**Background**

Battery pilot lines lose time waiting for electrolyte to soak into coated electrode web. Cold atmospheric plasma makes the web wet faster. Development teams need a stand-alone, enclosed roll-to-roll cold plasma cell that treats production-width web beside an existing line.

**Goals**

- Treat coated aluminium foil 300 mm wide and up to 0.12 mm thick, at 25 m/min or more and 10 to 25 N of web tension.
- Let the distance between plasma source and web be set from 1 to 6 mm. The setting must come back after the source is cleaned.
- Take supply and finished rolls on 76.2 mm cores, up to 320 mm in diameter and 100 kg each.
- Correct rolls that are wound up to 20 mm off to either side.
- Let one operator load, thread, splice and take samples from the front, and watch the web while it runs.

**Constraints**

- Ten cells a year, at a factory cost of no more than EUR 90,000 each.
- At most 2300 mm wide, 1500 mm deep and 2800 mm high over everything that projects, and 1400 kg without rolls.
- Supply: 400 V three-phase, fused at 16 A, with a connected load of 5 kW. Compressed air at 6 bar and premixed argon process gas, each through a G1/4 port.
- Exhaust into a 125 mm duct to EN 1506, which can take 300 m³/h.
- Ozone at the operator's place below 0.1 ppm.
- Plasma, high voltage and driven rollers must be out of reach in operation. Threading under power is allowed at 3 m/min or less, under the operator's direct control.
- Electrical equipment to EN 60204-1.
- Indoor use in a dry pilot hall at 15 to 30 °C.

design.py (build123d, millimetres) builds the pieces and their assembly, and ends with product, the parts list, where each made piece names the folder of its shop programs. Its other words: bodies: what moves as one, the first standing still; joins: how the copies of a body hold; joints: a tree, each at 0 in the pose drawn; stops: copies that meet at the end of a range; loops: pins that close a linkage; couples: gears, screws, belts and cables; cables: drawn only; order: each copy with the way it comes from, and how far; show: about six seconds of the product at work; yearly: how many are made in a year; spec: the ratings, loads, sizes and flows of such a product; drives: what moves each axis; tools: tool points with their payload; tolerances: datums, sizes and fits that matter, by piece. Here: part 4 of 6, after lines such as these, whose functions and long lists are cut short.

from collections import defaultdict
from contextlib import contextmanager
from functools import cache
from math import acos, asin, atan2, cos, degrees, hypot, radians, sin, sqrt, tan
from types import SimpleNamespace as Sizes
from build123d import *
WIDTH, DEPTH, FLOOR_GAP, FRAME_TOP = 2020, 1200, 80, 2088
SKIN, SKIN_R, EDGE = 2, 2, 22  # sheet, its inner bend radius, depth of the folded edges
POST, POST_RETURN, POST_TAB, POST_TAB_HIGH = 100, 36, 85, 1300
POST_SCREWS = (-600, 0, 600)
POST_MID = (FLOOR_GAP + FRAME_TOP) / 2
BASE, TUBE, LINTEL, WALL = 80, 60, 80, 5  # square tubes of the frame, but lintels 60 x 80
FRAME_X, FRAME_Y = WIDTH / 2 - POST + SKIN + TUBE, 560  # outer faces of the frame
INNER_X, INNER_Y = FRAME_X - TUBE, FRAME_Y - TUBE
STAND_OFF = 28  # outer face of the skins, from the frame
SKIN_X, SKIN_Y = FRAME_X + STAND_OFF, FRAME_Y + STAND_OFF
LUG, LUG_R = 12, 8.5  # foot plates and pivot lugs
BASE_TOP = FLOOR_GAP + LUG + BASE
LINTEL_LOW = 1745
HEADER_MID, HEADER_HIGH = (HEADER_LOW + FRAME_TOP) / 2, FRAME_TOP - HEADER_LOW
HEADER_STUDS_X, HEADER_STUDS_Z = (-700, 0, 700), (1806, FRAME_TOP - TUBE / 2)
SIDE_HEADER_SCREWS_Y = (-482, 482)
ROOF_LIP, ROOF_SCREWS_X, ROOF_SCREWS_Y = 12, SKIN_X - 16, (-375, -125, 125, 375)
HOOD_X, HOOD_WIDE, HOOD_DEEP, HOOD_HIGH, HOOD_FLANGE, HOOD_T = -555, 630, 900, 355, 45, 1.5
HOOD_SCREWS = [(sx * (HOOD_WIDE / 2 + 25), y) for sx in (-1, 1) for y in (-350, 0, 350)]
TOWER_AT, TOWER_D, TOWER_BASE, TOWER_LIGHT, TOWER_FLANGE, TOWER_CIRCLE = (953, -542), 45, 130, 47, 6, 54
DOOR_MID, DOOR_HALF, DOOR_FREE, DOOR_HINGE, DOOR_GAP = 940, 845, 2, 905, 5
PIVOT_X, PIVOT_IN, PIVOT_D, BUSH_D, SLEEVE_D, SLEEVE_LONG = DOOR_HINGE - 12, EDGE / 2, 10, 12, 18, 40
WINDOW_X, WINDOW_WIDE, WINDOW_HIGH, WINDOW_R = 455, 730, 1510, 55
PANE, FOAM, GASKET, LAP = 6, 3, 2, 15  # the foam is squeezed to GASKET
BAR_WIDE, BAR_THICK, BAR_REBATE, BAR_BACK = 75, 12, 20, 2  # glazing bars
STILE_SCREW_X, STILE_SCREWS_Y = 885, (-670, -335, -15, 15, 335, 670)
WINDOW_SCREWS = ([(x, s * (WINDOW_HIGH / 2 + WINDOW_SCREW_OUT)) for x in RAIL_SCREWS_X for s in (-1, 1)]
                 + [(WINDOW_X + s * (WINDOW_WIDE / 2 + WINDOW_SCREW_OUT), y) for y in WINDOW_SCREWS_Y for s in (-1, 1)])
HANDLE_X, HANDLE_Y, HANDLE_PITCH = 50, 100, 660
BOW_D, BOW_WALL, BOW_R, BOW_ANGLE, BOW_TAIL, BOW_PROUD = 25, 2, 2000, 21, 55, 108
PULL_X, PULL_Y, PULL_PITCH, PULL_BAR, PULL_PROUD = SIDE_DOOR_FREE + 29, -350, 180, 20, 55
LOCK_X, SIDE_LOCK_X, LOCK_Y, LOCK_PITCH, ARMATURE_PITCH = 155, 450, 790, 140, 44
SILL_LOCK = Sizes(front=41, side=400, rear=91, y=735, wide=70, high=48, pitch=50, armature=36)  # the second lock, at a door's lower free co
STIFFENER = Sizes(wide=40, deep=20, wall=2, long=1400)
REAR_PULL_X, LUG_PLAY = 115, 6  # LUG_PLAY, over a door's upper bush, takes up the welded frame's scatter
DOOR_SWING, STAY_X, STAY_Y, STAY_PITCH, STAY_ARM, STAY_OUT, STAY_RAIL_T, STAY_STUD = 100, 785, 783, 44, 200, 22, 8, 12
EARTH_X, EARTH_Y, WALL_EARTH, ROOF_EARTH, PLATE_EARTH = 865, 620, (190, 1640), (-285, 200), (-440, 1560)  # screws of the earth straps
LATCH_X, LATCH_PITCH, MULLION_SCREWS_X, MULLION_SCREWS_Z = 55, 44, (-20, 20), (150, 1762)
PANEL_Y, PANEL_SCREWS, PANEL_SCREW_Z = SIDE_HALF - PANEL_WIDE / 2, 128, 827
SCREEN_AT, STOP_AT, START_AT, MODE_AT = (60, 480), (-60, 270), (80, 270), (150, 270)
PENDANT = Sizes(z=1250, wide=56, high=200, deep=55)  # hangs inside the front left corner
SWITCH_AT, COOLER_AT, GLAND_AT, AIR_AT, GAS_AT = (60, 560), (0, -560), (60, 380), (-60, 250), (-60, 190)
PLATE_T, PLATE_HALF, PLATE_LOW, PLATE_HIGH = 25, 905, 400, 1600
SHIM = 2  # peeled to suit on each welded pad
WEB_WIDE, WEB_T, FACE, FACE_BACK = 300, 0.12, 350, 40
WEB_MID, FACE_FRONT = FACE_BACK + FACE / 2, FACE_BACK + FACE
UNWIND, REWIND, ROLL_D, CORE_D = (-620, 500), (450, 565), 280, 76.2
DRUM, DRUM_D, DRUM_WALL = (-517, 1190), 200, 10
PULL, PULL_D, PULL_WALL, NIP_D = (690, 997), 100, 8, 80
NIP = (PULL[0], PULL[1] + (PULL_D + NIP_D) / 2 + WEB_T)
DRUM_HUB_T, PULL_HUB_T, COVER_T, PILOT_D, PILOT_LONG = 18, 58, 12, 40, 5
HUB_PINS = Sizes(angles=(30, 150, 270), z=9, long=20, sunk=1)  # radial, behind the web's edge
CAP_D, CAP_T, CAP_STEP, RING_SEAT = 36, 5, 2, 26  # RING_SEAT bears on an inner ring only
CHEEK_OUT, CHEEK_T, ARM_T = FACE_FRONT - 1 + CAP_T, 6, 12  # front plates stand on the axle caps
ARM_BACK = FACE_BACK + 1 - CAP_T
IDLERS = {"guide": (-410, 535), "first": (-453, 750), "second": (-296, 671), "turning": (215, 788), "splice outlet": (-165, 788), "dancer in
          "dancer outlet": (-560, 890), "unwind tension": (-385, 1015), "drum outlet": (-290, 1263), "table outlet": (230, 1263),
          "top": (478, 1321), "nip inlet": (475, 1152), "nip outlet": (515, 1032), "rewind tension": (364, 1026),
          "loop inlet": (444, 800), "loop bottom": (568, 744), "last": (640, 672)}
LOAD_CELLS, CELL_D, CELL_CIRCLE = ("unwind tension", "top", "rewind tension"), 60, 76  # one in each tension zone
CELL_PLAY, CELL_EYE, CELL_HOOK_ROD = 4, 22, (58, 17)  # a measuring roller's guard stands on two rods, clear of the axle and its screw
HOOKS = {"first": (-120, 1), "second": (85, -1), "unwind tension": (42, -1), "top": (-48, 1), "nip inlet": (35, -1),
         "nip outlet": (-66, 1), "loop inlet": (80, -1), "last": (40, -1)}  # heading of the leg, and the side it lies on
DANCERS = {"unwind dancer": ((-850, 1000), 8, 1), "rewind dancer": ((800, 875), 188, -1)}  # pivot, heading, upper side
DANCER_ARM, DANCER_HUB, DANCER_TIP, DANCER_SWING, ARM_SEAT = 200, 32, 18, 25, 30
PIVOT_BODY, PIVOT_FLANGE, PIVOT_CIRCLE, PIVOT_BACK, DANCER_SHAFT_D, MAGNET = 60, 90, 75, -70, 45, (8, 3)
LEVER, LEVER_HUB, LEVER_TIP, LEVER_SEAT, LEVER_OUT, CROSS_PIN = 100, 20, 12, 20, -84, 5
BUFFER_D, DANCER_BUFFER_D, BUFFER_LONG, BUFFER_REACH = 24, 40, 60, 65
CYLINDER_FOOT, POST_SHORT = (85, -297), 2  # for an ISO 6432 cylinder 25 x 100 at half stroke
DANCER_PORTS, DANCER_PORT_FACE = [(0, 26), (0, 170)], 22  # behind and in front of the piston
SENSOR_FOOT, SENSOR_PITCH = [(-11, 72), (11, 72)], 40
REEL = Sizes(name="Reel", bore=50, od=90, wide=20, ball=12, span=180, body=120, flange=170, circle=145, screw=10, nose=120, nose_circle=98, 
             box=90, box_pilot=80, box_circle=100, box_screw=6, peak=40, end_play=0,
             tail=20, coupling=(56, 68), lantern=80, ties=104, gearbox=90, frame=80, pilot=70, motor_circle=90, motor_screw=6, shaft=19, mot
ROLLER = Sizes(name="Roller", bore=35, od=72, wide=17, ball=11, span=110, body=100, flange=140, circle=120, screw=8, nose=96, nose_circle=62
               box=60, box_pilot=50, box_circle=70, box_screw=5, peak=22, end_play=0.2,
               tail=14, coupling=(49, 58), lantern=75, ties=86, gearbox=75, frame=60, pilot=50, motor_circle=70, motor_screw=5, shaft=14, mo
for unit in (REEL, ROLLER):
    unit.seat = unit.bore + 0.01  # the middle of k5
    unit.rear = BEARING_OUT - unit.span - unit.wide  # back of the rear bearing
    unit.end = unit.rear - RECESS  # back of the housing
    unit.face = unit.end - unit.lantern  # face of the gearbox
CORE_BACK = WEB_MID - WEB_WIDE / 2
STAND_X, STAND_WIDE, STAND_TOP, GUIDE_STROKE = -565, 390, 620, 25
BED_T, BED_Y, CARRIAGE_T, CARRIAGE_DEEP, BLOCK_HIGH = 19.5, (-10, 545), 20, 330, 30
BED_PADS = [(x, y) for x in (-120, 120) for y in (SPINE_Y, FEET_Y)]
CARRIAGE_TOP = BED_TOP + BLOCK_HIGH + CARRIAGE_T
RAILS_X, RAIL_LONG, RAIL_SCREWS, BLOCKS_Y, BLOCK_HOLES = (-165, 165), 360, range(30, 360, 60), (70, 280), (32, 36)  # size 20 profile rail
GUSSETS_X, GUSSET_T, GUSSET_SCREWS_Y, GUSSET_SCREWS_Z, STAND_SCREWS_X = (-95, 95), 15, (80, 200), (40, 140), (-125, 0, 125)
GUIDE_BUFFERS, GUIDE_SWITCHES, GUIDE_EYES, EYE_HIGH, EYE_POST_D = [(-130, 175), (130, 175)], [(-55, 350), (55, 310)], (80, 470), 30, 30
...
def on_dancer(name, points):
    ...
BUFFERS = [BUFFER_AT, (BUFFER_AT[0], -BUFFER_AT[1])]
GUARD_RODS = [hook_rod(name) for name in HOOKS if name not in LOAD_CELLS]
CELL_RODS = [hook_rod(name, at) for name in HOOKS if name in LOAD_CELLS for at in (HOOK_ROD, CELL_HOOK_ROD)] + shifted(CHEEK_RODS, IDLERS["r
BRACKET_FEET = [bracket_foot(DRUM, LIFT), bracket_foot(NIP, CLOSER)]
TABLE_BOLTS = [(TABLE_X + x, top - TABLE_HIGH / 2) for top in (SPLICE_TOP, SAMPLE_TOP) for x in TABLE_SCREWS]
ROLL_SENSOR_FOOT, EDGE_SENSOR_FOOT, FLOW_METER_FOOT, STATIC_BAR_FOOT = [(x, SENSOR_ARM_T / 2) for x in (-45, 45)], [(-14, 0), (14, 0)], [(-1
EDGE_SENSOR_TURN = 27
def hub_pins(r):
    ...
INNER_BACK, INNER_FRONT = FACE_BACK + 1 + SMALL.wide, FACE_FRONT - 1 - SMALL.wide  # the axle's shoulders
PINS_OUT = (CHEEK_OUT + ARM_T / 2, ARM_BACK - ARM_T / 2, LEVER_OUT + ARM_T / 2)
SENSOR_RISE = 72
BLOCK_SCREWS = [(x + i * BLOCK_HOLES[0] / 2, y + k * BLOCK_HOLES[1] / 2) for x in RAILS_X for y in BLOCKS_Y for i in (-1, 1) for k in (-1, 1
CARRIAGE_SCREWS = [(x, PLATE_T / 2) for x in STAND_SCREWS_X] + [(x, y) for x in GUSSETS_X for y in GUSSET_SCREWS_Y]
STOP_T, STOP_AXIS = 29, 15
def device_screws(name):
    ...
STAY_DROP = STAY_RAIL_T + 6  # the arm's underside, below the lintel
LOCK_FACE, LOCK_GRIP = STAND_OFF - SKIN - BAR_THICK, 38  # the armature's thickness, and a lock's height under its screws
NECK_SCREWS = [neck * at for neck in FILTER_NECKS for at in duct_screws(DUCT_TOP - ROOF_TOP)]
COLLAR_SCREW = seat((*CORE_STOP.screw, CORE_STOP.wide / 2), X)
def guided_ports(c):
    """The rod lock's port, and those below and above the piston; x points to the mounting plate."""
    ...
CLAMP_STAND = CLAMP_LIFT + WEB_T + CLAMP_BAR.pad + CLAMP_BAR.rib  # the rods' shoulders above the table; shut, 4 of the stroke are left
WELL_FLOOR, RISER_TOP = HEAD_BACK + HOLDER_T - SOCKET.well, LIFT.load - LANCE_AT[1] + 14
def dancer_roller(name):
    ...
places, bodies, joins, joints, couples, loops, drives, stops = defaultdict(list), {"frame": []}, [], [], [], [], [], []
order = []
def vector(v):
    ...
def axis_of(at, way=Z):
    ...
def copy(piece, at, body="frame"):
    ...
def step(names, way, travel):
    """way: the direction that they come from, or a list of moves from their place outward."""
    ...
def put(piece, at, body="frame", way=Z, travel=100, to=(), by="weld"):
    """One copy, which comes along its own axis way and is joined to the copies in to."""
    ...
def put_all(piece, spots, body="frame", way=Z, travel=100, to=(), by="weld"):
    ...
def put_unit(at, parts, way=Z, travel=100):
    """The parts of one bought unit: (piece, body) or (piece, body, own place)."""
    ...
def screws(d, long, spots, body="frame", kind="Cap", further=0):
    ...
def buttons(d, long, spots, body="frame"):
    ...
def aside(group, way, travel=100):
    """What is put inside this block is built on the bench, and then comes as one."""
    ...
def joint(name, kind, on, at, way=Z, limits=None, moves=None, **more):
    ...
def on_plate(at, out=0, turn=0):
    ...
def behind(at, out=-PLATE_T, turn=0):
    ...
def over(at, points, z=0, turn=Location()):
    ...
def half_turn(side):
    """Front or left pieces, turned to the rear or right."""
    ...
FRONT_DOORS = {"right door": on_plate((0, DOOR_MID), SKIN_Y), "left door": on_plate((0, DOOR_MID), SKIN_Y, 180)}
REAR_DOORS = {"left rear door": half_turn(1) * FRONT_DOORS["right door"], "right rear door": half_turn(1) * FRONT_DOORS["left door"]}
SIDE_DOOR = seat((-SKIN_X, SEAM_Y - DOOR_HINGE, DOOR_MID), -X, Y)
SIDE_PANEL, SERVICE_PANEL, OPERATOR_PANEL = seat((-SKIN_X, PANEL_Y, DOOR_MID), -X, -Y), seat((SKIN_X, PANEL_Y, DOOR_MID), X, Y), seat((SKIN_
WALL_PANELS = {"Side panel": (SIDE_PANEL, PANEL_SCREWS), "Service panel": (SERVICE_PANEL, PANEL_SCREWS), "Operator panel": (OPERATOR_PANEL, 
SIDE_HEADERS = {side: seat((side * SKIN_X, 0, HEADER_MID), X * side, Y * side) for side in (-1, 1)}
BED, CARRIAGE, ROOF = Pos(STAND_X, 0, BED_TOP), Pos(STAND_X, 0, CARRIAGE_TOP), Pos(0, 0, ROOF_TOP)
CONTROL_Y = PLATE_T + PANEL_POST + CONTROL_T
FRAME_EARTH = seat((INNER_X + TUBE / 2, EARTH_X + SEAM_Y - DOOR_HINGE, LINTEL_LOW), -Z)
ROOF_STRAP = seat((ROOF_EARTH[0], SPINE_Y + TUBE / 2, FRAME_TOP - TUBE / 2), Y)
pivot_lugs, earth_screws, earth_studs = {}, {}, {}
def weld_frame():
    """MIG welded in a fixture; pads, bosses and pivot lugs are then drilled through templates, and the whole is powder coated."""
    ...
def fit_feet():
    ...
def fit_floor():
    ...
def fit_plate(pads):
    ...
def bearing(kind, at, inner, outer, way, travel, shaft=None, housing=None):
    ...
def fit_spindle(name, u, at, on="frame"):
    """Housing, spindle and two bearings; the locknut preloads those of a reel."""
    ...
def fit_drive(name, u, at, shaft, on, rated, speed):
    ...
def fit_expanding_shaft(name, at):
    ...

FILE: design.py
def fit_driven_roller(name, at, shell, hub, cover, d, hub_t):
    back = at * Pos(0, 0, FACE_BACK)
    with aside(name + " body", -Y, 30):
        tube_ = put(shell, back, name)
        boss = put(hub, back, name, -Z, hub_t + 12, [tube_], "press")
        put_all("Spring pin 5x20", [back * pin for pin in hub_pins(d / 2 - HUB_PINS.sunk - HUB_PINS.long)], name, Z, 30, [tube_, boss], "press")
    screws(8, hub_t + 12, over(back, circle(ROLLER.nose_circle, 6), hub_t), name)
    put(cover, at * Pos(0, 0, FACE_FRONT - COVER_T), name, Z, 30, [tube_], "press")

def build_roller(name, at, on, axle_piece):
    """Tube and two shielded bearings on a fixed axle, whose screws clamp the inner rings."""
    put(axle_piece, at, on)
    back = bearing("Idler", at * Pos(0, 0, FACE_BACK + 1), on, name, -Z, 90)
    shell = put("Idler tube", at * Pos(0, 0, FACE_BACK), name, Z, FACE + 10, [back[1]], "press")
    bearing("Idler", at * Pos(0, 0, INNER_FRONT), on, name, Z, 30)
    put("Axle cap", at * Pos(0, 0, FACE_FRONT - 1), on, Z, 20)
    joint(name, "hinge", on, at * Pos(0, 0, WEB_MID))
    return shell


def fit_idler(name, on="frame"):
    at = on_plate(IDLERS[name])
    if name in LOAD_CELLS:
        put("Load cell", at)
        screws(6, 25, over(at, circle(CELL_CIRCLE, 4, 45), 12))
    with aside(name + " idler", -Y, 80):
        build_roller(name + " idler", at, on, "Idler axle")
        if name not in LOAD_CELLS:
            put("Idler foot", at, on, -Z, 80)
    put("Axle cap", at * Pos(0, 0, -PLATE_T - CAP_T), on, -Z, 20)
    screws(8, 25, [behind(IDLERS[name], -PLATE_T - CAP_T)], on)


def fit_idlers():
    for name in IDLERS:
        if name != "guide":
            fit_idler(name)
    covered = [name for name in HOOKS if name not in LOAD_CELLS]
    screws(8, 20, [on_plate(at, CHEEK_OUT) for name, at in IDLERS.items() if name not in covered and name != "guide"])
    put_all("Guard rod", [on_plate(at) for at in GUARD_RODS], travel=30)
    put_all("Cell guard rod", [on_plate(at) for at in CELL_RODS], travel=30)
    for at in GUARD_RODS + CELL_RODS:
        screws(6, 40, [behind(at)])
    for name, (heading, side) in HOOKS.items():
        piece, out = ("Guard hook", CHEEK_OUT) if name in covered else ("Cell guard hook", CHEEK_OUT + CELL_PLAY)
        put(piece, on_plate(IDLERS[name], out + CHEEK_T / 2, heading) * Rot(90 - 90 * side, 0, 0), way=Z * side, travel=30)
    put("Guard cheek", on_plate(IDLERS["rewind tension"], CHEEK_OUT + CELL_PLAY), travel=30)
    put_all("Tie bar", [on_plate(at) for at in shifted(TIE_BARS, DRUM)], travel=30)
    screws(10, 45, [behind(at) for at in shifted(TIE_BARS, DRUM)])
    put("Stop bridge", on_plate(DRUM, CHEEK_OUT), travel=30)
    screws(10, 25, over(on_plate(DRUM), TIE_BARS, CHEEK_OUT + CHEEK_T))
    screws(6, 20, [on_plate(at, CHEEK_OUT + CHEEK_T) for at in GUARD_RODS] + [on_plate(at, CHEEK_OUT + CELL_PLAY + CHEEK_T) for at in CELL_RODS])
    screws(8, 25, [on_plate(IDLERS[name], CHEEK_OUT + CHEEK_T) for name in covered])


def fit_edge_guide():
    slide = "edge guide"
    put_all("Shim", over(BED, BED_PADS, -BED_T - SHIM), travel=20)
    put("Guide bed", BED, way=[Z * 10, Y * 600])
    screws(12, 40, over(BED, BED_PADS))
    for x in RAILS_X:
        rail = BED * Pos(x, 0)
        _, *blocks = put_unit(rail, [("Guide rail", "frame"), *(("Guide block", slide, rail * Pos(0, y)) for y in BLOCKS_Y)])
        covered = [y for y in RAIL_SCREWS if any(abs(y - middle) < 45 for middle in BLOCKS_Y)]
        screws(5, 20, over(rail, [(0, y) for y in RAIL_SCREWS if y not in covered], 9))
        screws(5, 20, over(rail, [(0, y) for y in covered], 9))
        order[-1]["aside"] = {name: [0, slid, 0] for name, slid in zip(blocks, (80, 40))}
    put_all("Limit switch", over(BED, GUIDE_SWITCHES), travel=30)
    screws(5, 16, over(BED, [(x + k * 16, y) for x, y in GUIDE_SWITCHES for k in (-1, 1)], 6))
    with aside("unwind stand", [Z * 40, -Y * 950]):
        carriage = put("Guide carriage", CARRIAGE, slide)
        put("Stand plate", on_plate((STAND_X, CARRIAGE_TOP)), slide, Y)
        put_all("Stand gusset", [CARRIAGE * seat((x, 0, 0), X, Y) for x in GUSSETS_X], slide, Y)
        screws(8, 35, over(CARRIAGE, CARRIAGE_SCREWS, -CARRIAGE_T, FLIP), slide)
        screws(8, 40, [on_plate((STAND_X + x, CARRIAGE_TOP + z)) for x in GUSSETS_X for z in GUSSET_SCREWS_Z], slide)
    screws(5, 25, over(CARRIAGE, BLOCK_SCREWS), slide)
    buffers = put_all("Rubber buffer", over(BED, GUIDE_BUFFERS), travel=70)
    screws(8, 75, over(BED, GUIDE_BUFFERS, BUFFER_LONG))
    front, rear = (CARRIAGE * Pos(0, y, EYE_HIGH) for y in GUIDE_EYES)
    put("Short eye post", CARRIAGE * Pos(0, GUIDE_EYES[0]), slide)
    put("Long eye post", BED * Pos(0, GUIDE_EYES[1]))
    actuator = put_unit(rear, [("Guide actuator", "frame"), ("Guide actuator rod", slide, front)])
    put("Cap screw M10x60", front * Pos(0, 0, 12), slide, [Z * 200, Y * 600])
    screws(10, 110, [rear * Pos(0, 0, 12)])
    joint(slide, "slide", "frame", CARRIAGE * Pos(0, CARRIAGE_DEEP / 2, -CARRIAGE_T), Y, [-GUIDE_STROKE, GUIDE_STROKE])
    stops.extend({"joint": slide, "at": end, "between": [carriage, buffers[0]]} for end in (-GUIDE_STROKE, GUIDE_STROKE))
    drives.append({"joint": slide, "by": actuator, "rated": 500, "peak": 900, "speed": 25})


def fit_dancer(name):
    pivot, heading, side = DANCERS[name]
    at, tip = on_plate(pivot, 0, heading), on_plate(dancer_roller(name))
    with aside(name + " pivot", -Y, 90):
        housing = put("Dancer housing", at)
        for z, way in ((-1, Z), (PIVOT_BACK + 1, -Z)):
            bearing("Dancer", at * Pos(0, 0, z), name, "frame", way, 20, None, housing)
    screws(6, 25, over(at, circle(PIVOT_CIRCLE, 4), ARM_T))
    with aside(name + " arms", -Y, 120):
        shaft = put("Dancer shaft", at, name)
        put("Sensor magnet", at * Pos(0, 0, LEVER_OUT - 6), name, -Z, 10, [shaft], "glue")
        arms = [put("Dancer arm", at * Pos(0, 0, ARM_BACK - ARM_T), name, -Z, 140)]
        with aside(name + " roller", -Y, 30):
            build_roller(name + " roller", tip, name, "Short axle")
            put("Axle cap", tip * Pos(0, 0, FACE_BACK + 1) * FLIP, name, Z, 20)
        arms.append(put("Dancer arm", at * Pos(0, 0, CHEEK_OUT), name, Z, 30))
        screws(8, 30, [tip * Pos(0, 0, CHEEK_OUT + ARM_T), tip * Pos(0, 0, ARM_BACK - ARM_T) * FLIP], name)
        for z, arm in zip(PINS_OUT, arms[::-1]):
            put("Spring pin 5x60", at * seat((0, -30 * side, z), Y * side), name, Z, 70, [arm, shaft], "press")
    put("Lever spacer", at * Pos(0, 0, LEVER_OUT + ARM_T), name, -Z, 30)
    lever = put("Dancer lever", at * Pos(0, 0, LEVER_OUT), name, -Z, 30)
    put("Spring pin 5x36", at * seat((0, -18 * side, PINS_OUT[2]), Y * side), name, Z, 45, [lever, shaft], "press")
    buffers = put_all("Dancer buffer", [behind(p) for p in on_dancer(name, BUFFERS)], travel=70)
    screws(10, 80, [behind(p, -PLATE_T - BUFFER_LONG) for p in on_dancer(name, BUFFERS)])
    foot, pin = on_dancer(name, [CYLINDER_FOOT, (LEVER, 0)])
    lean = degrees(atan2(pin[1] - foot[1], pin[0] - foot[0])) - 90
    put("Cylinder post", behind(foot), travel=30)
    screws(6, 40, [on_plate(foot)])
    eye, rod_eye = (on_plate(p, LEVER_OUT, lean) * Rot(0, 180, 0) for p in (foot, pin))
    cylinder = put_unit(eye, [("Dancer cylinder", name + " cylinder"), ("Dancer cylinder rod", name + " rod", rod_eye)], travel=40)
    put("Shoulder screw 8x20, thread lock", behind(foot, LEVER_OUT + POST_SHORT), travel=40)
    put("Shoulder screw 10x16, thread lock", behind(pin, LEVER_OUT), name, travel=40)
    for throttle, port in zip(("Dancer throttle", "Vent throttle"), over(eye, DANCER_PORTS, DANCER_PORT_FACE, Rot(0, 0, 90))):
        put(throttle, port, name + " cylinder", travel=20)
    bracket = behind(pivot, -PLATE_T, heading + 90 + 90 * side)
    ears = [(0, k * SENSOR_PITCH / 2) for k in (-1, 1)]
    with aside(name + " sensor", Y, 80):
        put("Sensor bracket", bracket)
        put("Angle sensor", bracket * Pos(0, 0, SENSOR_RISE), travel=30)
        buttons(5, 12, over(bracket, ears, SENSOR_RISE + 4))
        put_all("Nut M5", over(bracket, ears, SENSOR_RISE - STRAP_T, FLIP), travel=20)
    screws(6, 20, over(bracket, SENSOR_FOOT, STRAP_T))
    joint(name, "hinge", "frame", at, Z * side, [-DANCER_SWING, DANCER_SWING])
    joint(name + " cylinder", "hinge", "frame", eye, limits=[-8, 8])
    joint(name + " rod", "slide", name + " cylinder", rod_eye, Y, [-50, 50])
    loops.append({"between": [name + " rod", name], "at": vector(rod_eye.position), "axis": [0, 1, 0]})
    stops.extend({"joint": name, "at": end, "between": [lever, buffer]} for end, buffer in zip((DANCER_SWING, -DANCER_SWING), buffers))
    drives.append({"joint": name, "by": cylinder, "rated": 20, "peak": 26, "speed": 90})  # 25 bore at 4.5 and 6 bar; the arms take 7 N m, 30 N of web 11.5


def fit_bracket(foot):
    with aside(f"bracket at {foot[0]:.0f}", -Y, 40):
        bracket = put("Cylinder bracket", on_plate(foot) * Rot(0, -90, 0))
        put_all("Dowel 8x28", [behind((foot[0], foot[1] + y), 15) for y in BRACKET_DOWELS], travel=25, to=[bracket], by="press")
    screws(10, 45, [behind((foot[0], foot[1] + y)) for y in BRACKET_SCREWS])


def hang_cylinder(name, c, at, body, beam, lowest=0, **more):
    """The guided cylinder on two dowels on top of a beam, held from below."""
    tool = at * Pos(0, c.load, WEB_MID)
    case = tool * Pos(0, TOOL_T + c.up + 2)
    put_all("Dowel 6x20", [tool * seat((x, -DOWEL_LONG / 2, z), Y) for x, z in TOOL_DOWELS], body, travel=25, to=[beam], by="press")
    unit = put_unit(tool, [(f"{c.name} cylinder", "frame", case), (f"{c.name} cylinder rod", body)], Y)
    joint(name, "slide", "frame", tool, Y, [lowest, c.up], body, **more)
    return tool, case, unit


def bolt_cylinder(case, c):
    screws(8, 35, [case * seat((GUIDED_T / 2 + BRACKET_T, y, z), X) for y, z in GUIDED_HOLES])
    put_all("Flow control", [case * port for port in guided_ports(c)[1:]], travel=20)


def fit_nip():
    at, body = on_plate(NIP), "nip yoke"
    fit_bracket(BRACKET_FEET[1])
    with aside("nip", [Z * 5, -Y * 450]):
        beam = put("Nip beam", at * seat((0, CLOSER.load, WEB_MID), Y, Z), body)
        tool, case, unit = hang_cylinder("nip", CLOSER, at, body, beam)
        screws(8, 30, [tool * seat((0, -YOKE_T, z), -Y) for z in TOOL_HOLES], body)
        put("Nip hanger", at * Pos(0, 0, ARM_BACK - ARM_T), body, -Z, 30)
        with aside("nip roller", -Y, 30):
            shell = build_roller("nip roller", at, body, "Short axle")
            put("Axle cap", at * Pos(0, 0, FACE_BACK + 1) * FLIP, body, Z, 20)
            put("Nip sleeve", at * Pos(0, 0, FACE_BACK + 5), "nip roller", Z, FACE + 10, [shell], "glue")
        put("Nip hanger", at * Pos(0, 0, CHEEK_OUT), body, Z, 30)
        for end in (at * Pos(0, 0, CHEEK_OUT + ARM_T), at * Pos(0, 0, ARM_BACK - ARM_T) * Rot(0, 180, 0)):
            screws(8, 30, [end], body)
            screws(6, 25, over(end, [(x, CLOSER.load - YOKE_T / 2) for x in YOKE_SCREWS]), body)
    bolt_cylinder(case, CLOSER)
    drives.append({"joint": "nip", "by": unit, "rated": 300, "peak": 480, "speed": 30, "brake": True})  # 32 bore at 3.8 and 6 bar


GAP_STOPS, MICROMETER_PITCH = ("rear gap stop", "front gap stop"), 0.5
GAP_TURNS = [360 * mm / MICROMETER_PITCH for mm in (-LIFT.down, WIDEST_GAP - GAP)]  # of the 25 that the micrometers travel, what gives gaps of 0.5 to 8


def fit_head_end(which, end, plate, holder, holder_at, beam):
    """Dowels lead from the electrodes through holder and plate to the beam, so the gap comes back after an electrode change."""
    body, high = "plasma head", LIFT.load - BEAM_T / 2
    put_all("Dowel 6x20", over(end, [(x, high) for x in BEAM_DOWELS], -DOWEL_LONG / 2), body, travel=25, to=[beam], by="press")
    with aside(which + " head end", axis_of(end), 30):
        put(holder, holder_at, body)
        cheek = put(plate, end, body, Z, 120)
        put_all("Dowel 6x20", over(end, HOLDER_DOWELS, -DOWEL_LONG / 2), body, travel=25, to=[cheek], by="press")
        screws(6, 25, over(end, HOLDER_SCREWS, ARM_T), body)
    screws(6, 25, over(end, [(x, high) for x in BEAM_SCREWS], ARM_T), body)


def fit_head():
    at, body = on_plate(DRUM), "plasma head"
    top = at * seat((0, LIFT.load, WEB_MID), Y, X)
    fit_bracket(BRACKET_FEET[0])
    with aside("plasma head", [Z * 25, -Y * 450]):
        beam = put("Head beam", top, body)
        put("Exhaust neck", top * Pos(0, WEB_MID - DUCT_OUT, -10), body, Z, 30, [beam], "press")
        tool, case, unit = hang_cylinder("head lift", LIFT, at, body, beam, -LIFT.down, after={name: GAP_TURNS[0] for name in GAP_STOPS})
        screws(8, 25, [tool * seat((0, -BEAM_T, z), -Y) for z in TOOL_HOLES], body)
        buttons(5, 10, over(top, [HEAD_EARTH]), body)
        put_all("Box spacer", over(top, GAS_BOX.screws, -BEAM_T, FLIP), body, travel=30)
        put("Gas box", at * Pos(0, 0, WEB_MID), body, -Y)
        buttons(5, 30, over(top, GAS_BOX.screws, -BEAM_T - GAS_BOX.spacer - SHROUD_T, FLIP), body)
        put("Gas lance", at * Pos(*LANCE_AT, WEB_MID), body, -Y, 130)
        put("Thin nut M10", top * Pos(LANCE_AT[0], WEB_MID - LANCE_OUT), body, travel=20)
        fit_head_end("rear", at * Pos(0, 0, HEAD_BACK) * Rot(0, 180, 0), "Head back plate", "High-voltage contact", at, beam)
        put_all("Electrode", over(at, ELECTRODES, WELL_FLOOR + SOCKET.contact), body, Z, 480)  # they draw out forward when the front end is off
        fit_head_end("front", at * Pos(0, 0, HEAD_FRONT), "Head end plate", "Electrode holder", at * Pos(0, 0, HEAD_FRONT - HOLDER_T), beam)
        for turn in (0, 180):
            side = at * Pos(0, 0, WEB_MID) * Rot(0, turn, 0)
            put("Head shroud", side, body, X, 50)
            buttons(5, 10, [side * seat((BEAM_WIDE / 2 + SHROUD_T, LIFT.load - BEAM_T / 2, z), X) for z in SKIRT_SCREWS], body)
    bolt_cylinder(case, LIFT)
    drives.append({"joint": "head lift", "by": unit, "rated": 400, "peak": 630, "speed": 30, "brake": True})  # 40 bore less its rod, at 3.8 and 6 bar; it comes down on 1.5 bar


def fit_gap_stop(name, side, out, long):
    at = on_plate(DRUM) * Pos(side * STOP_X, STOP_Y, out)
    tip = at * seat((0, HEAD_LOW - STOP_Y, STOP_AXIS), Y)
    with aside(name, -Y, 30):
        put("Stop block", at)
        unit = put_unit(tip, [("Micrometer stem", "frame"), ("Micrometer spindle", name)], -Z, 50)
        put("Thin nut M12", at * seat((0, 10, STOP_AXIS), Y), travel=30)
    screws(6, long, over(at, [(k * STOP_PITCH / 2, 0) for k in (-1, 1)], STOP_T))
    joint(name, "screw", "frame", tip, Z, GAP_TURNS, pitch=MICROMETER_PITCH, after={"head lift": LIFT.up}, holds_by=unit)


def fit_clamp(name, at, x):
    spots = [at * Pos(x, -out) for out in CLAMP_OUT]
    ends = [spot * half_turn(x / abs(x)) for spot in spots]
    units = [put_unit(end, [("Clamp cylinder", "frame", end * Pos(0, 0, -SKIN)), ("Clamp cylinder rod", name, end * Pos(0, 0, CLAMP_STAND))], -Z, 130) for end in ends]
    put_all("Thin nut M16", spots, travel=50)
    with aside(name + " bar", Z, 50):
        bar = put("Clamp bar", at * seat((x, -WEB_MID, CLAMP_STAND), X, Y), name)
        put("Clamp pad", at * Pos(x, -WEB_MID, CLAMP_LIFT + WEB_T) * Rot(0, 0, 90), name, -Z, 20, [bar], "glue")
    put_all("Rod nut", [spot * Pos(0, 0, CLAMP_STAND + CLAMP_BAR.thick) for spot in spots], name, travel=20)
    joint(name, "slide", "frame", ends[0], Z, [-CLAMP_LIFT, 0])
    drives.append({"joint": name, "by": units[0], "rated": 120, "peak": 180, "speed": 50})


def fit_tables():
    for piece, top in (("Splice table", SPLICE_TOP), ("Sample table", SAMPLE_TOP)):
        at = Pos(TABLE_X, 0, top)
        bars = [at * seat((x, -SKIN, -TABLE_HIGH / 2), -Y) for x in TABLE_SCREWS]
        with aside(piece.lower(), -Y, 450):
            put(piece, at)
            put_all("Table bar", bars, way=-Y, travel=60)
            screws(10, 20, [bar * Pos(0, 0, TABLE_DEEP - SKIN) for bar in bars])
            for name, x, valve_x in zip(("left clamp", "right clamp"), CLAMPS_X if top == SPLICE_TOP else (), CLAMP_VALVES_X):
                fit_clamp(name, at, x)
                valve = at * seat((valve_x, -TABLE_DEEP, -TABLE_HIGH / 2), -Y)
                put("Clamp valve", valve, way=[-Z * 35, -Y * 100])
                put("Thin nut M12", valve, travel=35)
    screws(10, 45, [behind(at) for at in TABLE_BOLTS])


def fit_sensors():
    put("Edge sensor", on_plate(EDGE_SENSOR, 0, EDGE_SENSOR_TURN), travel=30)
    screws(6, 40, [behind(turned(p, EDGE_SENSOR_TURN, EDGE_SENSOR)) for p in EDGE_SENSOR_FOOT])
    for spot, turn in ROLL_SENSORS:
        at = on_plate(spot, 0, turn)
        with aside(f"roll sensor at {spot[0]}", -Y, 30):
            put("Roll sensor arm", at * seat((0, 0, 0), Y))
            put("Roll sensor", at * seat((0, SENSOR_ARM_T, WEB_MID), Y), travel=40)
            put("Thin nut M18", at * seat((0, 0, WEB_MID), -Y), travel=30)
        screws(8, 40, over(at, ROLL_SENSOR_FOOT, -PLATE_T, FLIP))
    put_all("Static bar", [on_plate(at, 0, turn) for at, turn in zip(STATIC_BARS, (13, 193))], travel=30)
    screws(8, 40, [behind(at) for at in STATIC_BARS])
    put("Flow meters", on_plate(FLOW_METERS), travel=30)
    screws(6, 20, over(on_plate(FLOW_METERS), FLOW_METER_FOOT, 6))


def on_panel(x, z):
    return seat((x, CONTROL_Y, z), Y, -X)


def fit_controls():
    buttons(6, 16, [behind(PLATE_EARTH), on_plate(STRAP_EARTH)])
    put("Transformer", behind(TRANSFORMER), travel=30)
    screws(8, 20, over(behind(TRANSFORMER), TRANSFORMER_HOLES, 4))
    floor = Pos(*GENERATOR, BASE_TOP + SKIN)
    put("Plasma generator", floor, travel=30)
    screws(6, 12, over(floor, GENERATOR_HOLES, 4))
    with aside("control panel", Y, 350):
        put("Control panel", on_plate((0, 0), -PLATE_T - PANEL_POST))
        at = on_panel(sum(DIN_X) / 2, DIN_Z)
        rail = put("DIN rail", at, travel=30)
        buttons(5, 8, over(at, [(x, 0) for x in DIN_SCREWS], 1))
        for name, xs in DIN_DEVICES.items():
            put_all(name, [on_panel(x, DIN_Z) for x in xs], travel=30, to=[rail], by="snap")
        for z in (SIGNAL_DUCT_Z, POWER_DUCT_Z):
            at = on_panel(sum(DUCT_X) / 2, z)
            put("Cable duct", at, travel=30)
            buttons(5, 8, over(at, [(x, 0) for x in DUCT_SCREWS], 2))
        for name, spots in WALL_DEVICES.items():
            put_all(name, [on_panel(*at) for at in spots], travel=30)
        buttons(5, 10, [screw for name, spots in WALL_DEVICES.items() for at in spots for screw in over(on_panel(*at), device_screws(name), 4)])
    screws(10, 20, [on_panel(*at) for at in PANEL_POSTS])


def fit_posts():
    corner = Pos(-WIDTH / 2, -DEPTH / 2, 0)
    for turn in (Location(), Rot(0, 180, 0), Rot(0, 0, 180), Rot(180, 0, 0)):
        at = Pos(0, 0, POST_MID) * turn * corner
        put("Corner post", at, way=-Y, travel=120)
        buttons(5, 8, [at * seat((POST, DEPTH / 2 - FRAME_Y + TUBE / 2, z), X) for z in POST_SCREWS])
    mullion = seat((0, FRAME_Y, 0), Y, -X)
    put("Door mullion", mullion)
    buttons(5, 12, over(mullion, [(x, z) for x in MULLION_SCREWS_X for z in MULLION_SCREWS_Z], STAND_OFF - EDGE))
    put("Pendant", seat((-INNER_X - TUBE / 2, -INNER_Y, PENDANT.z), Y, -X), way=X, to=["Corner upright-1"], by="magnet")


def earth_stud(sheet, at, partner):
    """A boss welded inside a sheet, with the screw of its strap; partner: the strap's screw in the frame."""
    joins.append([sheet, put("Panel boss", at, travel=30), "weld"])
    earth_studs[sheet] = partner, at * Pos(0, 0, STAND_OFF - SKIN)
    buttons(6, 16, earth_studs[sheet][1:])


def earthed_wall(piece, side, end):
    y, z = end * WALL_EARTH[0], WALL_EARTH[1]
    earth_stud(put(piece, WALL_PANELS[piece][0]), seat((side * (SKIN_X - SKIN), y, z), -X * side), seat((side * (INNER_X + TUBE / 2), y, LINTEL_LOW), -Z))


def fit_walls():
    with aside("side panel", -X, 120):
        earthed_wall("Side panel", -1, 1)
    with aside("service panel", X, 120):
        earthed_wall("Service panel", 1, 1)
        for piece, at, points in (("Main switch", SWITCH_AT, SWITCH_HOLES), ("Cooling fan", COOLER_AT, COOLER_HOLES)):
            put(piece, SERVICE_PANEL * Pos(*at), way=-Z, travel=50)
            buttons(5, 12, over(SERVICE_PANEL, shifted(points, at)))
        for piece, nut, spots in (("Cable gland", "Thin nut M25", [GLAND_AT]), ("Wall union", "Thin nut M16", [AIR_AT, GAS_AT])):
            put_all(piece, over(SERVICE_PANEL, spots), travel=30)
            put_all(nut, over(SERVICE_PANEL, spots, -SKIN, FLIP), travel=30)
    with aside("operator panel", X, 120):
        earthed_wall("Operator panel", 1, -1)
        put("Touch screen", OPERATOR_PANEL * Pos(*SCREEN_AT), way=-Z, travel=30)
        buttons(5, 12, over(OPERATOR_PANEL, shifted(SCREEN_HOLES, SCREEN_AT)))
        for piece, at in (("Emergency stop button", STOP_AT), ("Start button", START_AT), ("Mode switch", MODE_AT)):
            put(piece, OPERATOR_PANEL * Pos(*at), travel=60)
        put_all("Thin nut M22", over(OPERATOR_PANEL, [STOP_AT, START_AT, MODE_AT], -SKIN, FLIP), travel=60)
    for at, half in WALL_PANELS.values():
        buttons(6, 16, over(at, [(x, y) for x in (-half, half) for y in (-PANEL_SCREW_Z, PANEL_SCREW_Z)]))
    buttons(5, 8, [FRAME_EARTH, ROOF_STRAP, *(partner for partner, _ in earth_studs.values())])


def glaze(name, at, up, skin):
    window = at * Pos(WINDOW_X, 0, -SKIN)
    put("Window gasket", window, name, -Z, 40, [skin], "glue")
    put("Window", window * Pos(0, 0, -GASKET), name, -Z, 40)
    put("Lock stile", window * Rot(0, 0, 180) * Pos(BAR_X, 0), name, -Z, 40)
    put_all("Door rail", [window * Rot(0, 0, turn) * Pos(BAR_Y, 0) for turn in (90, -90)], name, -Z, 40)
    handle = at * Pos(HANDLE_X, up * HANDLE_Y)
    ends = [(0, k * HANDLE_PITCH / 2) for k in (-1, 1)]
    with aside(name + " handle", axis_of(at), 30):
        bow = put("Bow handle", handle, name)
        put_all("Handle post", over(handle, ends), name, -Z, 30, [bow])
        for k in (-1, 1):
            tip, heading = bow_point(k * BOW_ANGLE / 2, k * BOW_TAIL)
            put("Handle plug", handle * seat(tip, heading * k), name, Z, 20, [bow])
    screws(6, 25, over(handle, ends, -SKIN - BAR_THICK, FLIP), name)
    spare = at * Pos(HANDLE_X, -up * HANDLE_Y)  # the other hand's holes
    buttons(6, 20, over(spare, ends), name)
    put_all("Nut M6", over(spare, ends, -SKIN - BAR_THICK, FLIP), name, travel=20)


def under_lintel(door, x):
    at = (door * Pos(x, 0, -STAND_OFF - TUBE / 2)).position
    return seat((at.X, at.Y, LINTEL_LOW), Z, Z.cross(axis_of(door)))


def fit_stay(door, at, up):
    name, along, inward = door + " stay", axis_of(at, X), -axis_of(at)
    rail = seat(under_lintel(at, 0).position, Z, along)
    bracket = seat((at * Pos(STAY_X, up * STAY_Y, -SKIN - BAR_THICK)).position, Z, inward)
    pin = (at * Pos(STAY_X, up * (LINTEL_LOW - STAY_DROP - DOOR_MID), -SKIN - BAR_THICK - STAY_OUT)).position
    slider = (rail * Pos(stay_slider(0), 0, -STAY_DROP)).position
    arm = seat(pin, Z, slider - pin)
    unit = put_unit(Location(), [("Stay rail", "frame", rail), ("Stay arm", name, arm), ("Stay bracket", door, bracket)], [-Z * 4, inward * 120, Z * 450])
    for body, spots in (("frame", over(rail, [(x, 0) for x in STAY_SCREWS_X], -STAY_RAIL_T, FLIP)), (door, [bracket * seat((5, k * STAY_PITCH / 2, 0), X) for k in (-1, 1)])):
        step([copy("Button screw M5x16, thread lock", spot, body) for spot in spots], [axis_of(spots[0]) * 25, inward * 120, Z * 450], 0)
    joint(name, "hinge", door, arm, -Z * up, [0, 146])
    loops.append({"between": ["frame", name], "type": "slot", "at": vector(slider), "axis": [0, 0, 1], "along": vector(along)})
    stops.append({"joint": door, "at": DOOR_SWING, "between": [unit[1], unit[0]]})

def fit_door(name, at, piece):
    up = round(axis_of(at, Y).Z)
    lock_x, sill_x, pull_at = {"Front door": (LOCK_X, SILL_LOCK.front, None), "Side door": (SIDE_LOCK_X, SILL_LOCK.side, (PULL_X, PULL_Y)),
                               "Rear door": (SIDE_LOCK_X, SILL_LOCK.rear, (REAR_PULL_X, 0))}[piece]
    keeper, sill_keeper = (at * Pos(x, up * y, -SKIN - BAR_THICK) * FLIP for x, y in ((lock_x, LOCK_Y), (sill_x, -SILL_LOCK.y)))
    ends = [at * seat((PIVOT_X, k * (DOOR_HALF + 2), -PIVOT_IN), -Y * k) for k in (-up, up)]
    earth_screws[name] = under_lintel(at, EARTH_X) * FLIP, at * Pos(EARTH_X, up * EARTH_Y, -SKIN - BAR_THICK) * FLIP
    buttons(5, 8, earth_screws[name][:1])
    hung, sill = under_lintel(at, lock_x), under_lintel(at, sill_x) * Pos(0, 0, BASE_TOP - LINTEL_LOW)
    lock = put("Guard lock", hung, way=-Z, travel=30)
    screws(5, 45, over(hung, [(k * LOCK_PITCH / 2, 0) for k in (-1, 1)], -LOCK_GRIP, FLIP))
    put("Sill lock", sill, travel=30)
    step([copy("Cap screw M5x45", sill * Pos(k * SILL_LOCK.pitch / 2, 0, LOCK_GRIP)) for k in (-1, 1)], [Z * 60, axis_of(at) * 200], 0)
    with aside(name, axis_of(at), 120):
        skin = put(piece, at, name)
        sleeves = [put("Pivot sleeve", end, name, -Z, 50, [skin]) for end in ends]
        if name not in FRONT_DOORS:
            put("Door bar", at * Pos(0, 0, -SKIN - BAR_THICK / 2) * Rot(90 - 90 * up, 0, 0), name, -Z * up, 40, [skin])
            put("Lock pad", sill_keeper * FLIP, name, -Z, 40, [skin])
        if name == "side door":
            put("Door stiffener", at * Pos(sill_x, 0, -SKIN - STIFFENER.deep / 2), name, -Z, 40, [skin])
        for end, sleeve in zip(ends, sleeves):
            put("Pivot bush", end, name, -Z, 30, [sleeve], "press")
        if name in FRONT_DOORS:
            glaze(name, at, up, skin)
        put("Hinge stile", at * Pos(WINDOW_X + BAR_X, 0, -SKIN), name, -Z, 40)
        buttons(5, 12, over(at, [(STILE_SCREW_X, y) for y in STILE_SCREWS_Y] + WINDOW_SCREWS * (name in FRONT_DOORS)), name)
        buttons(5, 8, earth_screws[name][1:], name)
        if pull_at:
            put("Side handle", at * seat((*pull_at, 0), X, Y), name, Y, 30)
            screws(6, 12, over(at * Pos(*pull_at), [(0, k * PULL_PITCH / 2) for k in (-1, 1)], -SKIN, FLIP), name)
        armature = put("Lock armature", keeper, name, travel=30)
        put("Sill armature", sill_keeper, name, travel=30)
        for middle, pitch in ((keeper, ARMATURE_PITCH), (sill_keeper, SILL_LOCK.armature)):
            screws(5, 16, over(middle, [(k * pitch / 2, 0) for k in (-1, 1)], LOCK_FACE - 7), name)
    for pin, end, lug, gap, by in zip(("Grooved pin 10x32", "Pivot pin"), ends, pivot_lugs[name], (1, 1 + LUG_PLAY), ("press", "rests")):
        put(pin, end * Pos(0, 0, -gap - LUG), way=-Z, travel=40, to=[lug], by=by)  # with the upper pin drawn, the door lifts off
    if name in REAR_DOORS:
        latch = at * Pos(LATCH_X, 0)
        put_unit(latch, [("Latch case", name), ("Latch cam", name + " latch")], [-Z * 150, X * 1200])
        buttons(5, 12, over(latch, [(0, k * LATCH_PITCH / 2) for k in (-1, 1)]), name)
        joint(name, "hinge", "frame", ends[0], Z * up, [0, DOOR_SWING], after={name + " latch": 90}, holds_by=[armature, lock])
        joint(name + " latch", "hinge", name, latch, Z, [0, 90])
    else:
        joint(name, "hinge", "frame", ends[0], Z * up, [0, DOOR_SWING], holds_by=[armature, lock])
    fit_stay(name, at, up)


def fit_top():
    for side in (-1, 1):
        at = half_turn(side) * on_plate((0, HEADER_MID), SKIN_Y)
        studs = [(x, z - HEADER_MID) for x in HEADER_STUDS_X for z in HEADER_STUDS_Z]
        with aside(("front", "rear")[side > 0] + " header", Y * side, 60):
            header = put("Header", at)
            put_all("Panel boss", over(at, studs, -SKIN, FLIP), travel=30, to=[header])
        screws(6, 20, over(at, studs, -STAND_OFF - WALL, FLIP), further=TUBE)
        at = SIDE_HEADERS[side]
        with aside(("left", "right")[side > 0] + " header", X * side, 60):
            header = put("Side header", at)
            put_all("Clinch nut M5", [at * seat((y, HEADER_HIGH / 2 - SKIN, ROOF_SCREWS_X - SKIN_X), -Y) for y in ROOF_SCREWS_Y], travel=10, to=[header], by="press")
        buttons(6, 16, over(at, [(y, z - HEADER_MID) for y in SIDE_HEADER_SCREWS_Y for z in HEADER_STUDS_Z]))
    with aside("roof", Z, 700):
        roof = put("Roof", ROOF)
        earth_stud(roof, ROOF * Pos(*ROOF_EARTH, -SKIN) * FLIP, ROOF_STRAP)
        put_all("Clinch nut M5", over(ROOF, ROOF_NUTS, -SKIN, FLIP), travel=10, to=[roof], by="press")
        put("Sheet grommet", ROOF * Pos(*FAN_GROMMET), travel=10, to=[roof], by="snap")
        tower = ROOF * Pos(*TOWER_AT)
        lights = [(colour + " light", "frame", tower * Pos(0, 0, TOWER_BASE + k * TOWER_LIGHT)) for k, colour in enumerate(("Green", "Yellow", "Red"))]
        put_unit(tower, [("Tower base", "frame"), *lights, ("Tower cap", "frame", tower * Pos(0, 0, TOWER_BASE + 3 * TOWER_LIGHT))], travel=30)
        buttons(5, 12, over(tower, circle(TOWER_CIRCLE, 3), TOWER_FLANGE))
        put("Ozone filter", ROOF * Pos(*FILTER_AT), travel=70)
        buttons(5, 8, over(ROOF, shifted(FILTER_HOLES, FILTER_AT), 2))
        put("Exhaust fan", ROOF * Pos(*FAN_AT), way=Y, travel=50)
        buttons(5, 12, over(ROOF, shifted(FAN_HOLES, FAN_AT), 3))
        for piece, (x, low) in zip(("Head duct", "Cabinet duct"), DUCTS):
            put(piece, Pos(x, -DUCT_OUT, low), way=-Z, travel=60)
        buttons(5, 8, [ROOF * Pos(*FILTER_AT) * at for at in NECK_SCREWS])
    buttons(5, 8, over(ROOF, [(s * ROOF_SCREWS_X, y) for s in (-1, 1) for y in ROOF_SCREWS_Y]))
    at = ROOF * Pos(HOOD_X, 0)
    with aside("hood", Z, HOOD_HIGH + 40):  # TIG welded
        hood = put("Hood", at)
        for side in (-1, 1):
            put("Hood end", at * half_turn(side) * Pos(0, HOOD_DEEP / 2), way=Y, to=[hood])
        put("Exhaust spigot", at * Pos(0, 0, HOOD_HIGH), to=[hood])
    buttons(5, 8, over(at, HOOD_SCREWS, HOOD_T))


def load_web():
    for name, spot in (("unwind", UNWIND), ("rewind", REWIND)):
        at = on_plate(spot)
        put("Electrode roll", at * Pos(0, 0, CORE_BACK), name, Z, 400)
        front = at * Pos(0, 0, CORE_BACK + WEB_WIDE)
        with aside(name + " core stop", -Y, 100):
            put("Core stop", front, name, to=[shafts[name]], by="clamp")
            screws(8, 25, [front * COLLAR_SCREW], name, further=30)
    web = copy("Web", on_plate((0, 0), CORE_BACK), "edge guide")
    order.append({"put": [web], "in_place": "threaded"})


pads = weld_frame()
fit_feet()
fit_floor()
fit_edge_guide()
fit_plate(pads)
put_all("Panel post", [behind(at) for at in PANEL_POSTS], travel=30)
screws(10, 45, [on_plate(at) for at in PANEL_POSTS])
AXES = {"treatment drum": (ROLLER, DRUM, "frame", 12, 288), "pull roller": (ROLLER, PULL, "frame", 12, 576),
        "unwind": (REEL, UNWIND, "edge guide", 13.5, 780), "rewind": (REEL, REWIND, "frame", 13.5, 780)}  # rated N m and degrees a second at the roller
for axis_name, (size, spot, carrier, torque, speed) in AXES.items():
    fit_drive(axis_name, size, on_plate(spot), fit_spindle(axis_name, size, on_plate(spot), carrier), carrier, torque, speed)
put("Earthing brush", on_plate(DRUM), way=[-Y * 10, Z * 50])
screws(6, 45, over(on_plate(DRUM), BRUSH_SCREWS, 30))
fit_gap_stop(GAP_STOPS[0], 1, 0, 40)
fit_driven_roller("treatment drum", on_plate(DRUM), "Treatment drum", "Drum hub", "Drum cover", DRUM_D, DRUM_HUB_T)
fit_driven_roller("pull roller", on_plate(PULL), "Pull roller", "Pull roller hub", "Pull roller cover", PULL_D, PULL_HUB_T)
shafts = {name: fit_expanding_shaft(name, on_plate(spot)) for name, spot in (("unwind", UNWIND), ("rewind", REWIND))}
fit_idler("guide", "edge guide")
screws(8, 20, [on_plate(IDLERS["guide"], CHEEK_OUT)], "edge guide")
fit_tables()
fit_sensors()
fit_idlers()
for dancer in DANCERS:
    fit_dancer(dancer)
fit_gap_stop(GAP_STOPS[1], -1, CHEEK_OUT + CHEEK_T, 35)
fit_nip()
fit_head()
fit_controls()
load_web()
fit_posts()
for doors, skin in ((REAR_DOORS, "Rear door"), ({"side door": SIDE_DOOR}, "Side door"), (FRONT_DOORS, "Front door")):
    for door_name, door_at in doors.items():
        fit_door(door_name, door_at, skin)
fit_walls()
fit_top()


# ---------------------------------------------------------------- cables and hoses
# 400 V three-phase, 16 A: gland, main switch, terminal block, three breakers.
#   Breaker 1, through both contactors and the mains filter: four servo drives (230 V; 13 A and 9 A peak) and the plasma generator (2 kW).
#     Each drive has a motor cable (with the reel's 24 V brake) and an encoder cable. The generator feeds the transformer, and that the head's contact behind the plate (15 kV).
#   Breaker 2: the 24 V, 20 A supply. Breaker 3: the exhaust fan, which runs on after a stop.
# 24 V, 20 A, in fused circuits of 2 and 4 A: PLC, safety controller with its ten locks, stepper driver (4 A, to the guide actuator), the servo drives' logic and brakes,
#   load cell amplifiers, static bar supply, ozone monitor, cooling fan.
#   PLC inputs: edge sensor, two roll sensors, two angle sensors, two limit switches, four cylinder switches, start button, pressure switch, three load cell amplifiers,
#     the fan's flow switch, without which the generator stays off, and the ozone monitor, which samples the process room and keeps the doors locked until it is clear.
#   PLC outputs and bus: drives, generator, valve terminal, dancer regulators, mass flow controller, screen, signal tower.
#     The drum sets the line speed, the top load cell trims the pull roller, and the dancers lead the reels.
#   Safety controller: either stop button, or a lock of any of the five doors, cuts the generator and the gas and dumps the valve terminal's air at once; when the reels
#     have stopped, it takes the torque off the servo drives and the stepper driver and opens both contactors. The rod locks keep head and nip where they are.
#   Set-up, by the key switch: head and nip rise before the front and side doors unlock, and generator and edge guide stay off. While the pendant's enabling switch is held,
#     the brakes lift and its keys jog the line at a safely limited 2 m/min.
# Earth: from the terminal block to the frame, mounting plate, mains filter and transformer; straps from the frame to each door, wall panel and the roof,
#   and from the plate to the head's beam. Posts, headers, hood, gas box, lance and shrouds are earthed through their masked screw seats.
#   The discharge returns through the drum's brush to the transformer.
# Air, 6 bar: union, service unit. Behind its dump valve: the valve terminal (head lift, nip, their rod locks, the electrodes' cooling).
#   Ahead of it, so that they hold the web with a door open: the dancer regulators and the two hand valves of the splice clamps. The works' air gun fills the expanding shafts.
#   Flow controls meter the air out of both ends of the lift and nip cylinders. A throttle in each port of the dancer cylinders brakes the arms when the web breaks.
# Gas, premixed argon and nitrogen: union, controller, flow meters, lance, gas box. The exhaust takes it up outside the box's lips.
POWER, MOTOR, ENCODER, SIGNAL, EARTH = (7, "black rubber"), (7, "#e06a10 plastic"), (5, "#2f8f4f plastic"), (4, "grey plastic"), (4, "#9fb522 plastic")
MAINS, FEED, HIGH_VOLTAGE, AIR, THIN_AIR, GAS = (12, "black rubber"), (10, "black rubber"), (9, "#a82020 plastic"), (6, "#2a6fd0 plastic"), (4, "#2a6fd0 plastic"), (6, "white plastic")
BEND, SLOT_PITCH, OVER_DEVICES, OVER_PANEL, AISLE = 3.5, 25, 1725, 1770, 215  # AISLE lies between the plate and the control panel
cables, used = [], defaultdict(int)


def to_x(x):
    return lambda p: Vector(x, p.Y, p.Z)


def to_y(y):
    return lambda p: Vector(p.X, y, p.Z)


def to_z(z):
    return lambda p: Vector(p.X, p.Y, z)


def across(x, z):
    return lambda p: Vector(x, p.Y, z)


def run(d, body, moves):
    """Straight runs from corner to corner, with a bend at each."""
    corners = []
    for move in moves:
        corners.append(move(corners[-1]) if callable(move) else Vector(move))
    ways = [(b - a).normalized() for a, b in zip(corners, corners[1:])]
    points = [(corners[0], ways[0])]
    for corner, a, b in zip(corners[1:], ways, ways[1:]):
        reach = BEND * d * tan(radians(a.get_angle(b)) / 2)
        points += [(corner - a * reach, a), (corner + b * reach, b)] if reach > 0.1 else []
    return [[body, vector(p), vector(way)] for p, way in [*points, (corners[-1], ways[-1])]]


def cable(kind, *moves, then=None):
    """then: a moving body and the last run on it, which a free loop reaches."""
    cables.append({"d": kind[0], "finish": kind[1], "through": run(kind[0], "frame", moves) + (run(kind[0], then[0], then[1:]) if then else [])})


def next_of(key):
    used[key] += 1
    return used[key] - 1


def terminal(device, side, which=0):
    """The next free terminal on a device's upper (1) or lower (-1) side, in line with a slot of the ducts."""
    x, z = WALL_DEVICES[device][which] if device in WALL_DEVICES else (DIN_DEVICES[device][which], DIN_Z)
    wide, high, _ = DEVICE[device]
    slots = 1 + 2 * int((wide - 8) // (2 * SLOT_PITCH))
    row, slot = divmod(next_of((device, side, which)), slots)
    return Vector(x + SLOT_PITCH * (slot - slots // 2), CONTROL_Y + 18 + 8 * row, z + side * high / 2)


def lane(z, kind):
    return z + (0 if kind[0] > 5 else 5 * (next_of(z) % 5 - 2))


def link(kind, a, b, z=SIGNAL_DUCT_Z):
    z = lane(z, kind)
    cable(kind, a, to_z(z), to_z(z)(b), b)


def ducted(kind, start, z=SIGNAL_DUCT_Z):
    return start, to_z(lane(z, kind))


def trunk(kind, start):
    """Along the signal duct, and round the panel's left edge into the aisle."""
    deep = start.Y - CONTROL_Y
    return *ducted(kind, start), to_x(CONTROL_X[0] - 10 - 0.7 * deep), to_y(AISLE + 70 - 0.8 * deep)


def through(grommet):
    """The next free place in a grommet."""
    return polar(7.5, 72 * next_of(grommet), grommet)


def spot(piece, k, point):
    return (places[piece][k] * Pos(point)).position


def plug(piece, k, point, way, long=25):
    """The last run to a socket that faces way."""
    return spot(piece, k, Vector(point) + way * long), spot(piece, k, point)


def to_plate(start, grommet, y=-20, kind=SIGNAL, down_first=False):
    x, z = through(GROMMETS[grommet])
    return *trunk(kind, start), *([to_z(z), to_x(x)] if down_first else [to_x(x), to_z(z)] if abs(z - SIGNAL_DUCT_Z) > 100 else [across(x, z)]), to_y(y)


def wire_panel():
    gland, switch = spot("Cable gland", 0, (0, 0, 22)), spot("Main switch", 0, (0, 36, -62))
    cable(MAINS, gland, to_x(switch.X), to_z(switch.Z - 72))
    feed = terminal("Terminal block", 1)
    cable(FEED, switch, to_z(OVER_DEVICES + 15), to_z(OVER_DEVICES + 15)(feed), feed)
    for k in range(3):
        link(POWER, terminal("Terminal block", 1), terminal("Breaker", 1, 2 - k), OVER_DEVICES - 15 + 8 * k)
    link(POWER, terminal("Breaker", -1, 0), terminal("Contactor", -1, 1))
    link(POWER, terminal("Contactor", 1, 1), terminal("Contactor", 1, 0), OVER_DEVICES)
    link(POWER, terminal("Contactor", -1, 0), terminal("Mains filter", 1))
    link(POWER, terminal("Breaker", -1, 1), terminal("Power supply", -1))
    link(EARTH, terminal("Terminal block", -1), terminal("Mains filter", 1))
    for device, which in (("PLC", 0), ("Safety controller", 0), ("Stepper driver", 0), *(("Load cell amplifier", k) for k in range(len(LOAD_CELLS)))):
        link(SIGNAL, terminal("Power supply", 1), terminal(device, 1, which), OVER_DEVICES)
        if device != "PLC":
            link(SIGNAL, terminal("PLC", 1), terminal(device, 1, which), OVER_DEVICES - 20)
    link(SIGNAL, terminal("Power supply", -1), terminal("Static bar supply", 1))
    link(SIGNAL, terminal("PLC", -1), terminal("Ozone monitor", 1))
    link(SIGNAL, terminal("Safety controller", 1), terminal("Stepper driver", 1), OVER_DEVICES - 20)
    link(SIGNAL, terminal("Safety controller", -1), terminal("Air service unit", 1))
    for which in (0, 1):
        link(SIGNAL, terminal("Safety controller", -1), terminal("Contactor", -1, which))
        for drive in ("Reel servo drive", "Roller servo drive"):
            link(POWER, terminal("Mains filter", -1), terminal(drive, -1, which), POWER_DUCT_Z)
            link(SIGNAL, terminal("Safety controller", -1), terminal(drive, 1, which))
            link(SIGNAL, terminal("Power supply", -1), terminal(drive, 1, which))
    bus = [("Roller servo drive", 0), ("Reel servo drive", 1), ("Roller servo drive", 1), ("Reel servo drive", 0)]
    for before, after in zip([("PLC", -1, 0)] + [(name, 1, k) for name, k in bus], bus):
        link(ENCODER, terminal(*before), terminal(after[0], 1, after[1]))
    for device, side, which in (("Valve terminal", 1, 0), ("Air service unit", 1, 0), ("Dancer regulator", -1, 0), ("Dancer regulator", -1, 1), ("Mass flow controller", -1, 0)):
        link(SIGNAL, terminal("PLC", -1), terminal(device, side, which))


def wire_motors():
    left, right = CONTROL_X[0] - 50, DUCT_X[1] + 25
    for size, k, name in ((ROLLER, 0, "treatment drum"), (ROLLER, 1, "pull roller"), (REEL, 0, "unwind"), (REEL, 1, "rewind")):
        drive, stator = f"{size.name} servo drive", f"{size.name} servo stator"
        power, encoder = plug(stator, k, (0, size.frame / 2 + 16, 47.5 - size.motor), Y, 60), plug(stator, k, (0, size.frame / 2 + 6, 12.5 - size.motor), Y, 60)
        for kind, start, (above, end) in ((MOTOR, ducted(MOTOR, terminal(drive, -1, k), POWER_DUCT_Z), power), (ENCODER, ducted(ENCODER, terminal(drive, 1, k)), encoder)):
            if name == "unwind":
                cable(kind, *start, to_x(left + 20 * (kind is MOTOR)), to_z(950), then=("edge guide", above, end))
            elif name == "treatment drum":
                cable(kind, *start, to_x(left), to_z(above.Z), above, end)
            elif kind is MOTOR and name == "pull roller":
                cable(kind, *start, to_z(POWER_DUCT_Z)(end), end)
            else:
                cable(kind, *start, to_x(right), *[to_y(end.Y)] * (kind is ENCODER and size is REEL), to_z(above.Z), above, end)
    stepper = plug("Guide actuator", 0, (28, -115, 68), X, 60)
    cable(MOTOR, *ducted(MOTOR, terminal("Stepper driver", -1)), to_x(left - 20), to_z(stepper[0].Z), *stepper)
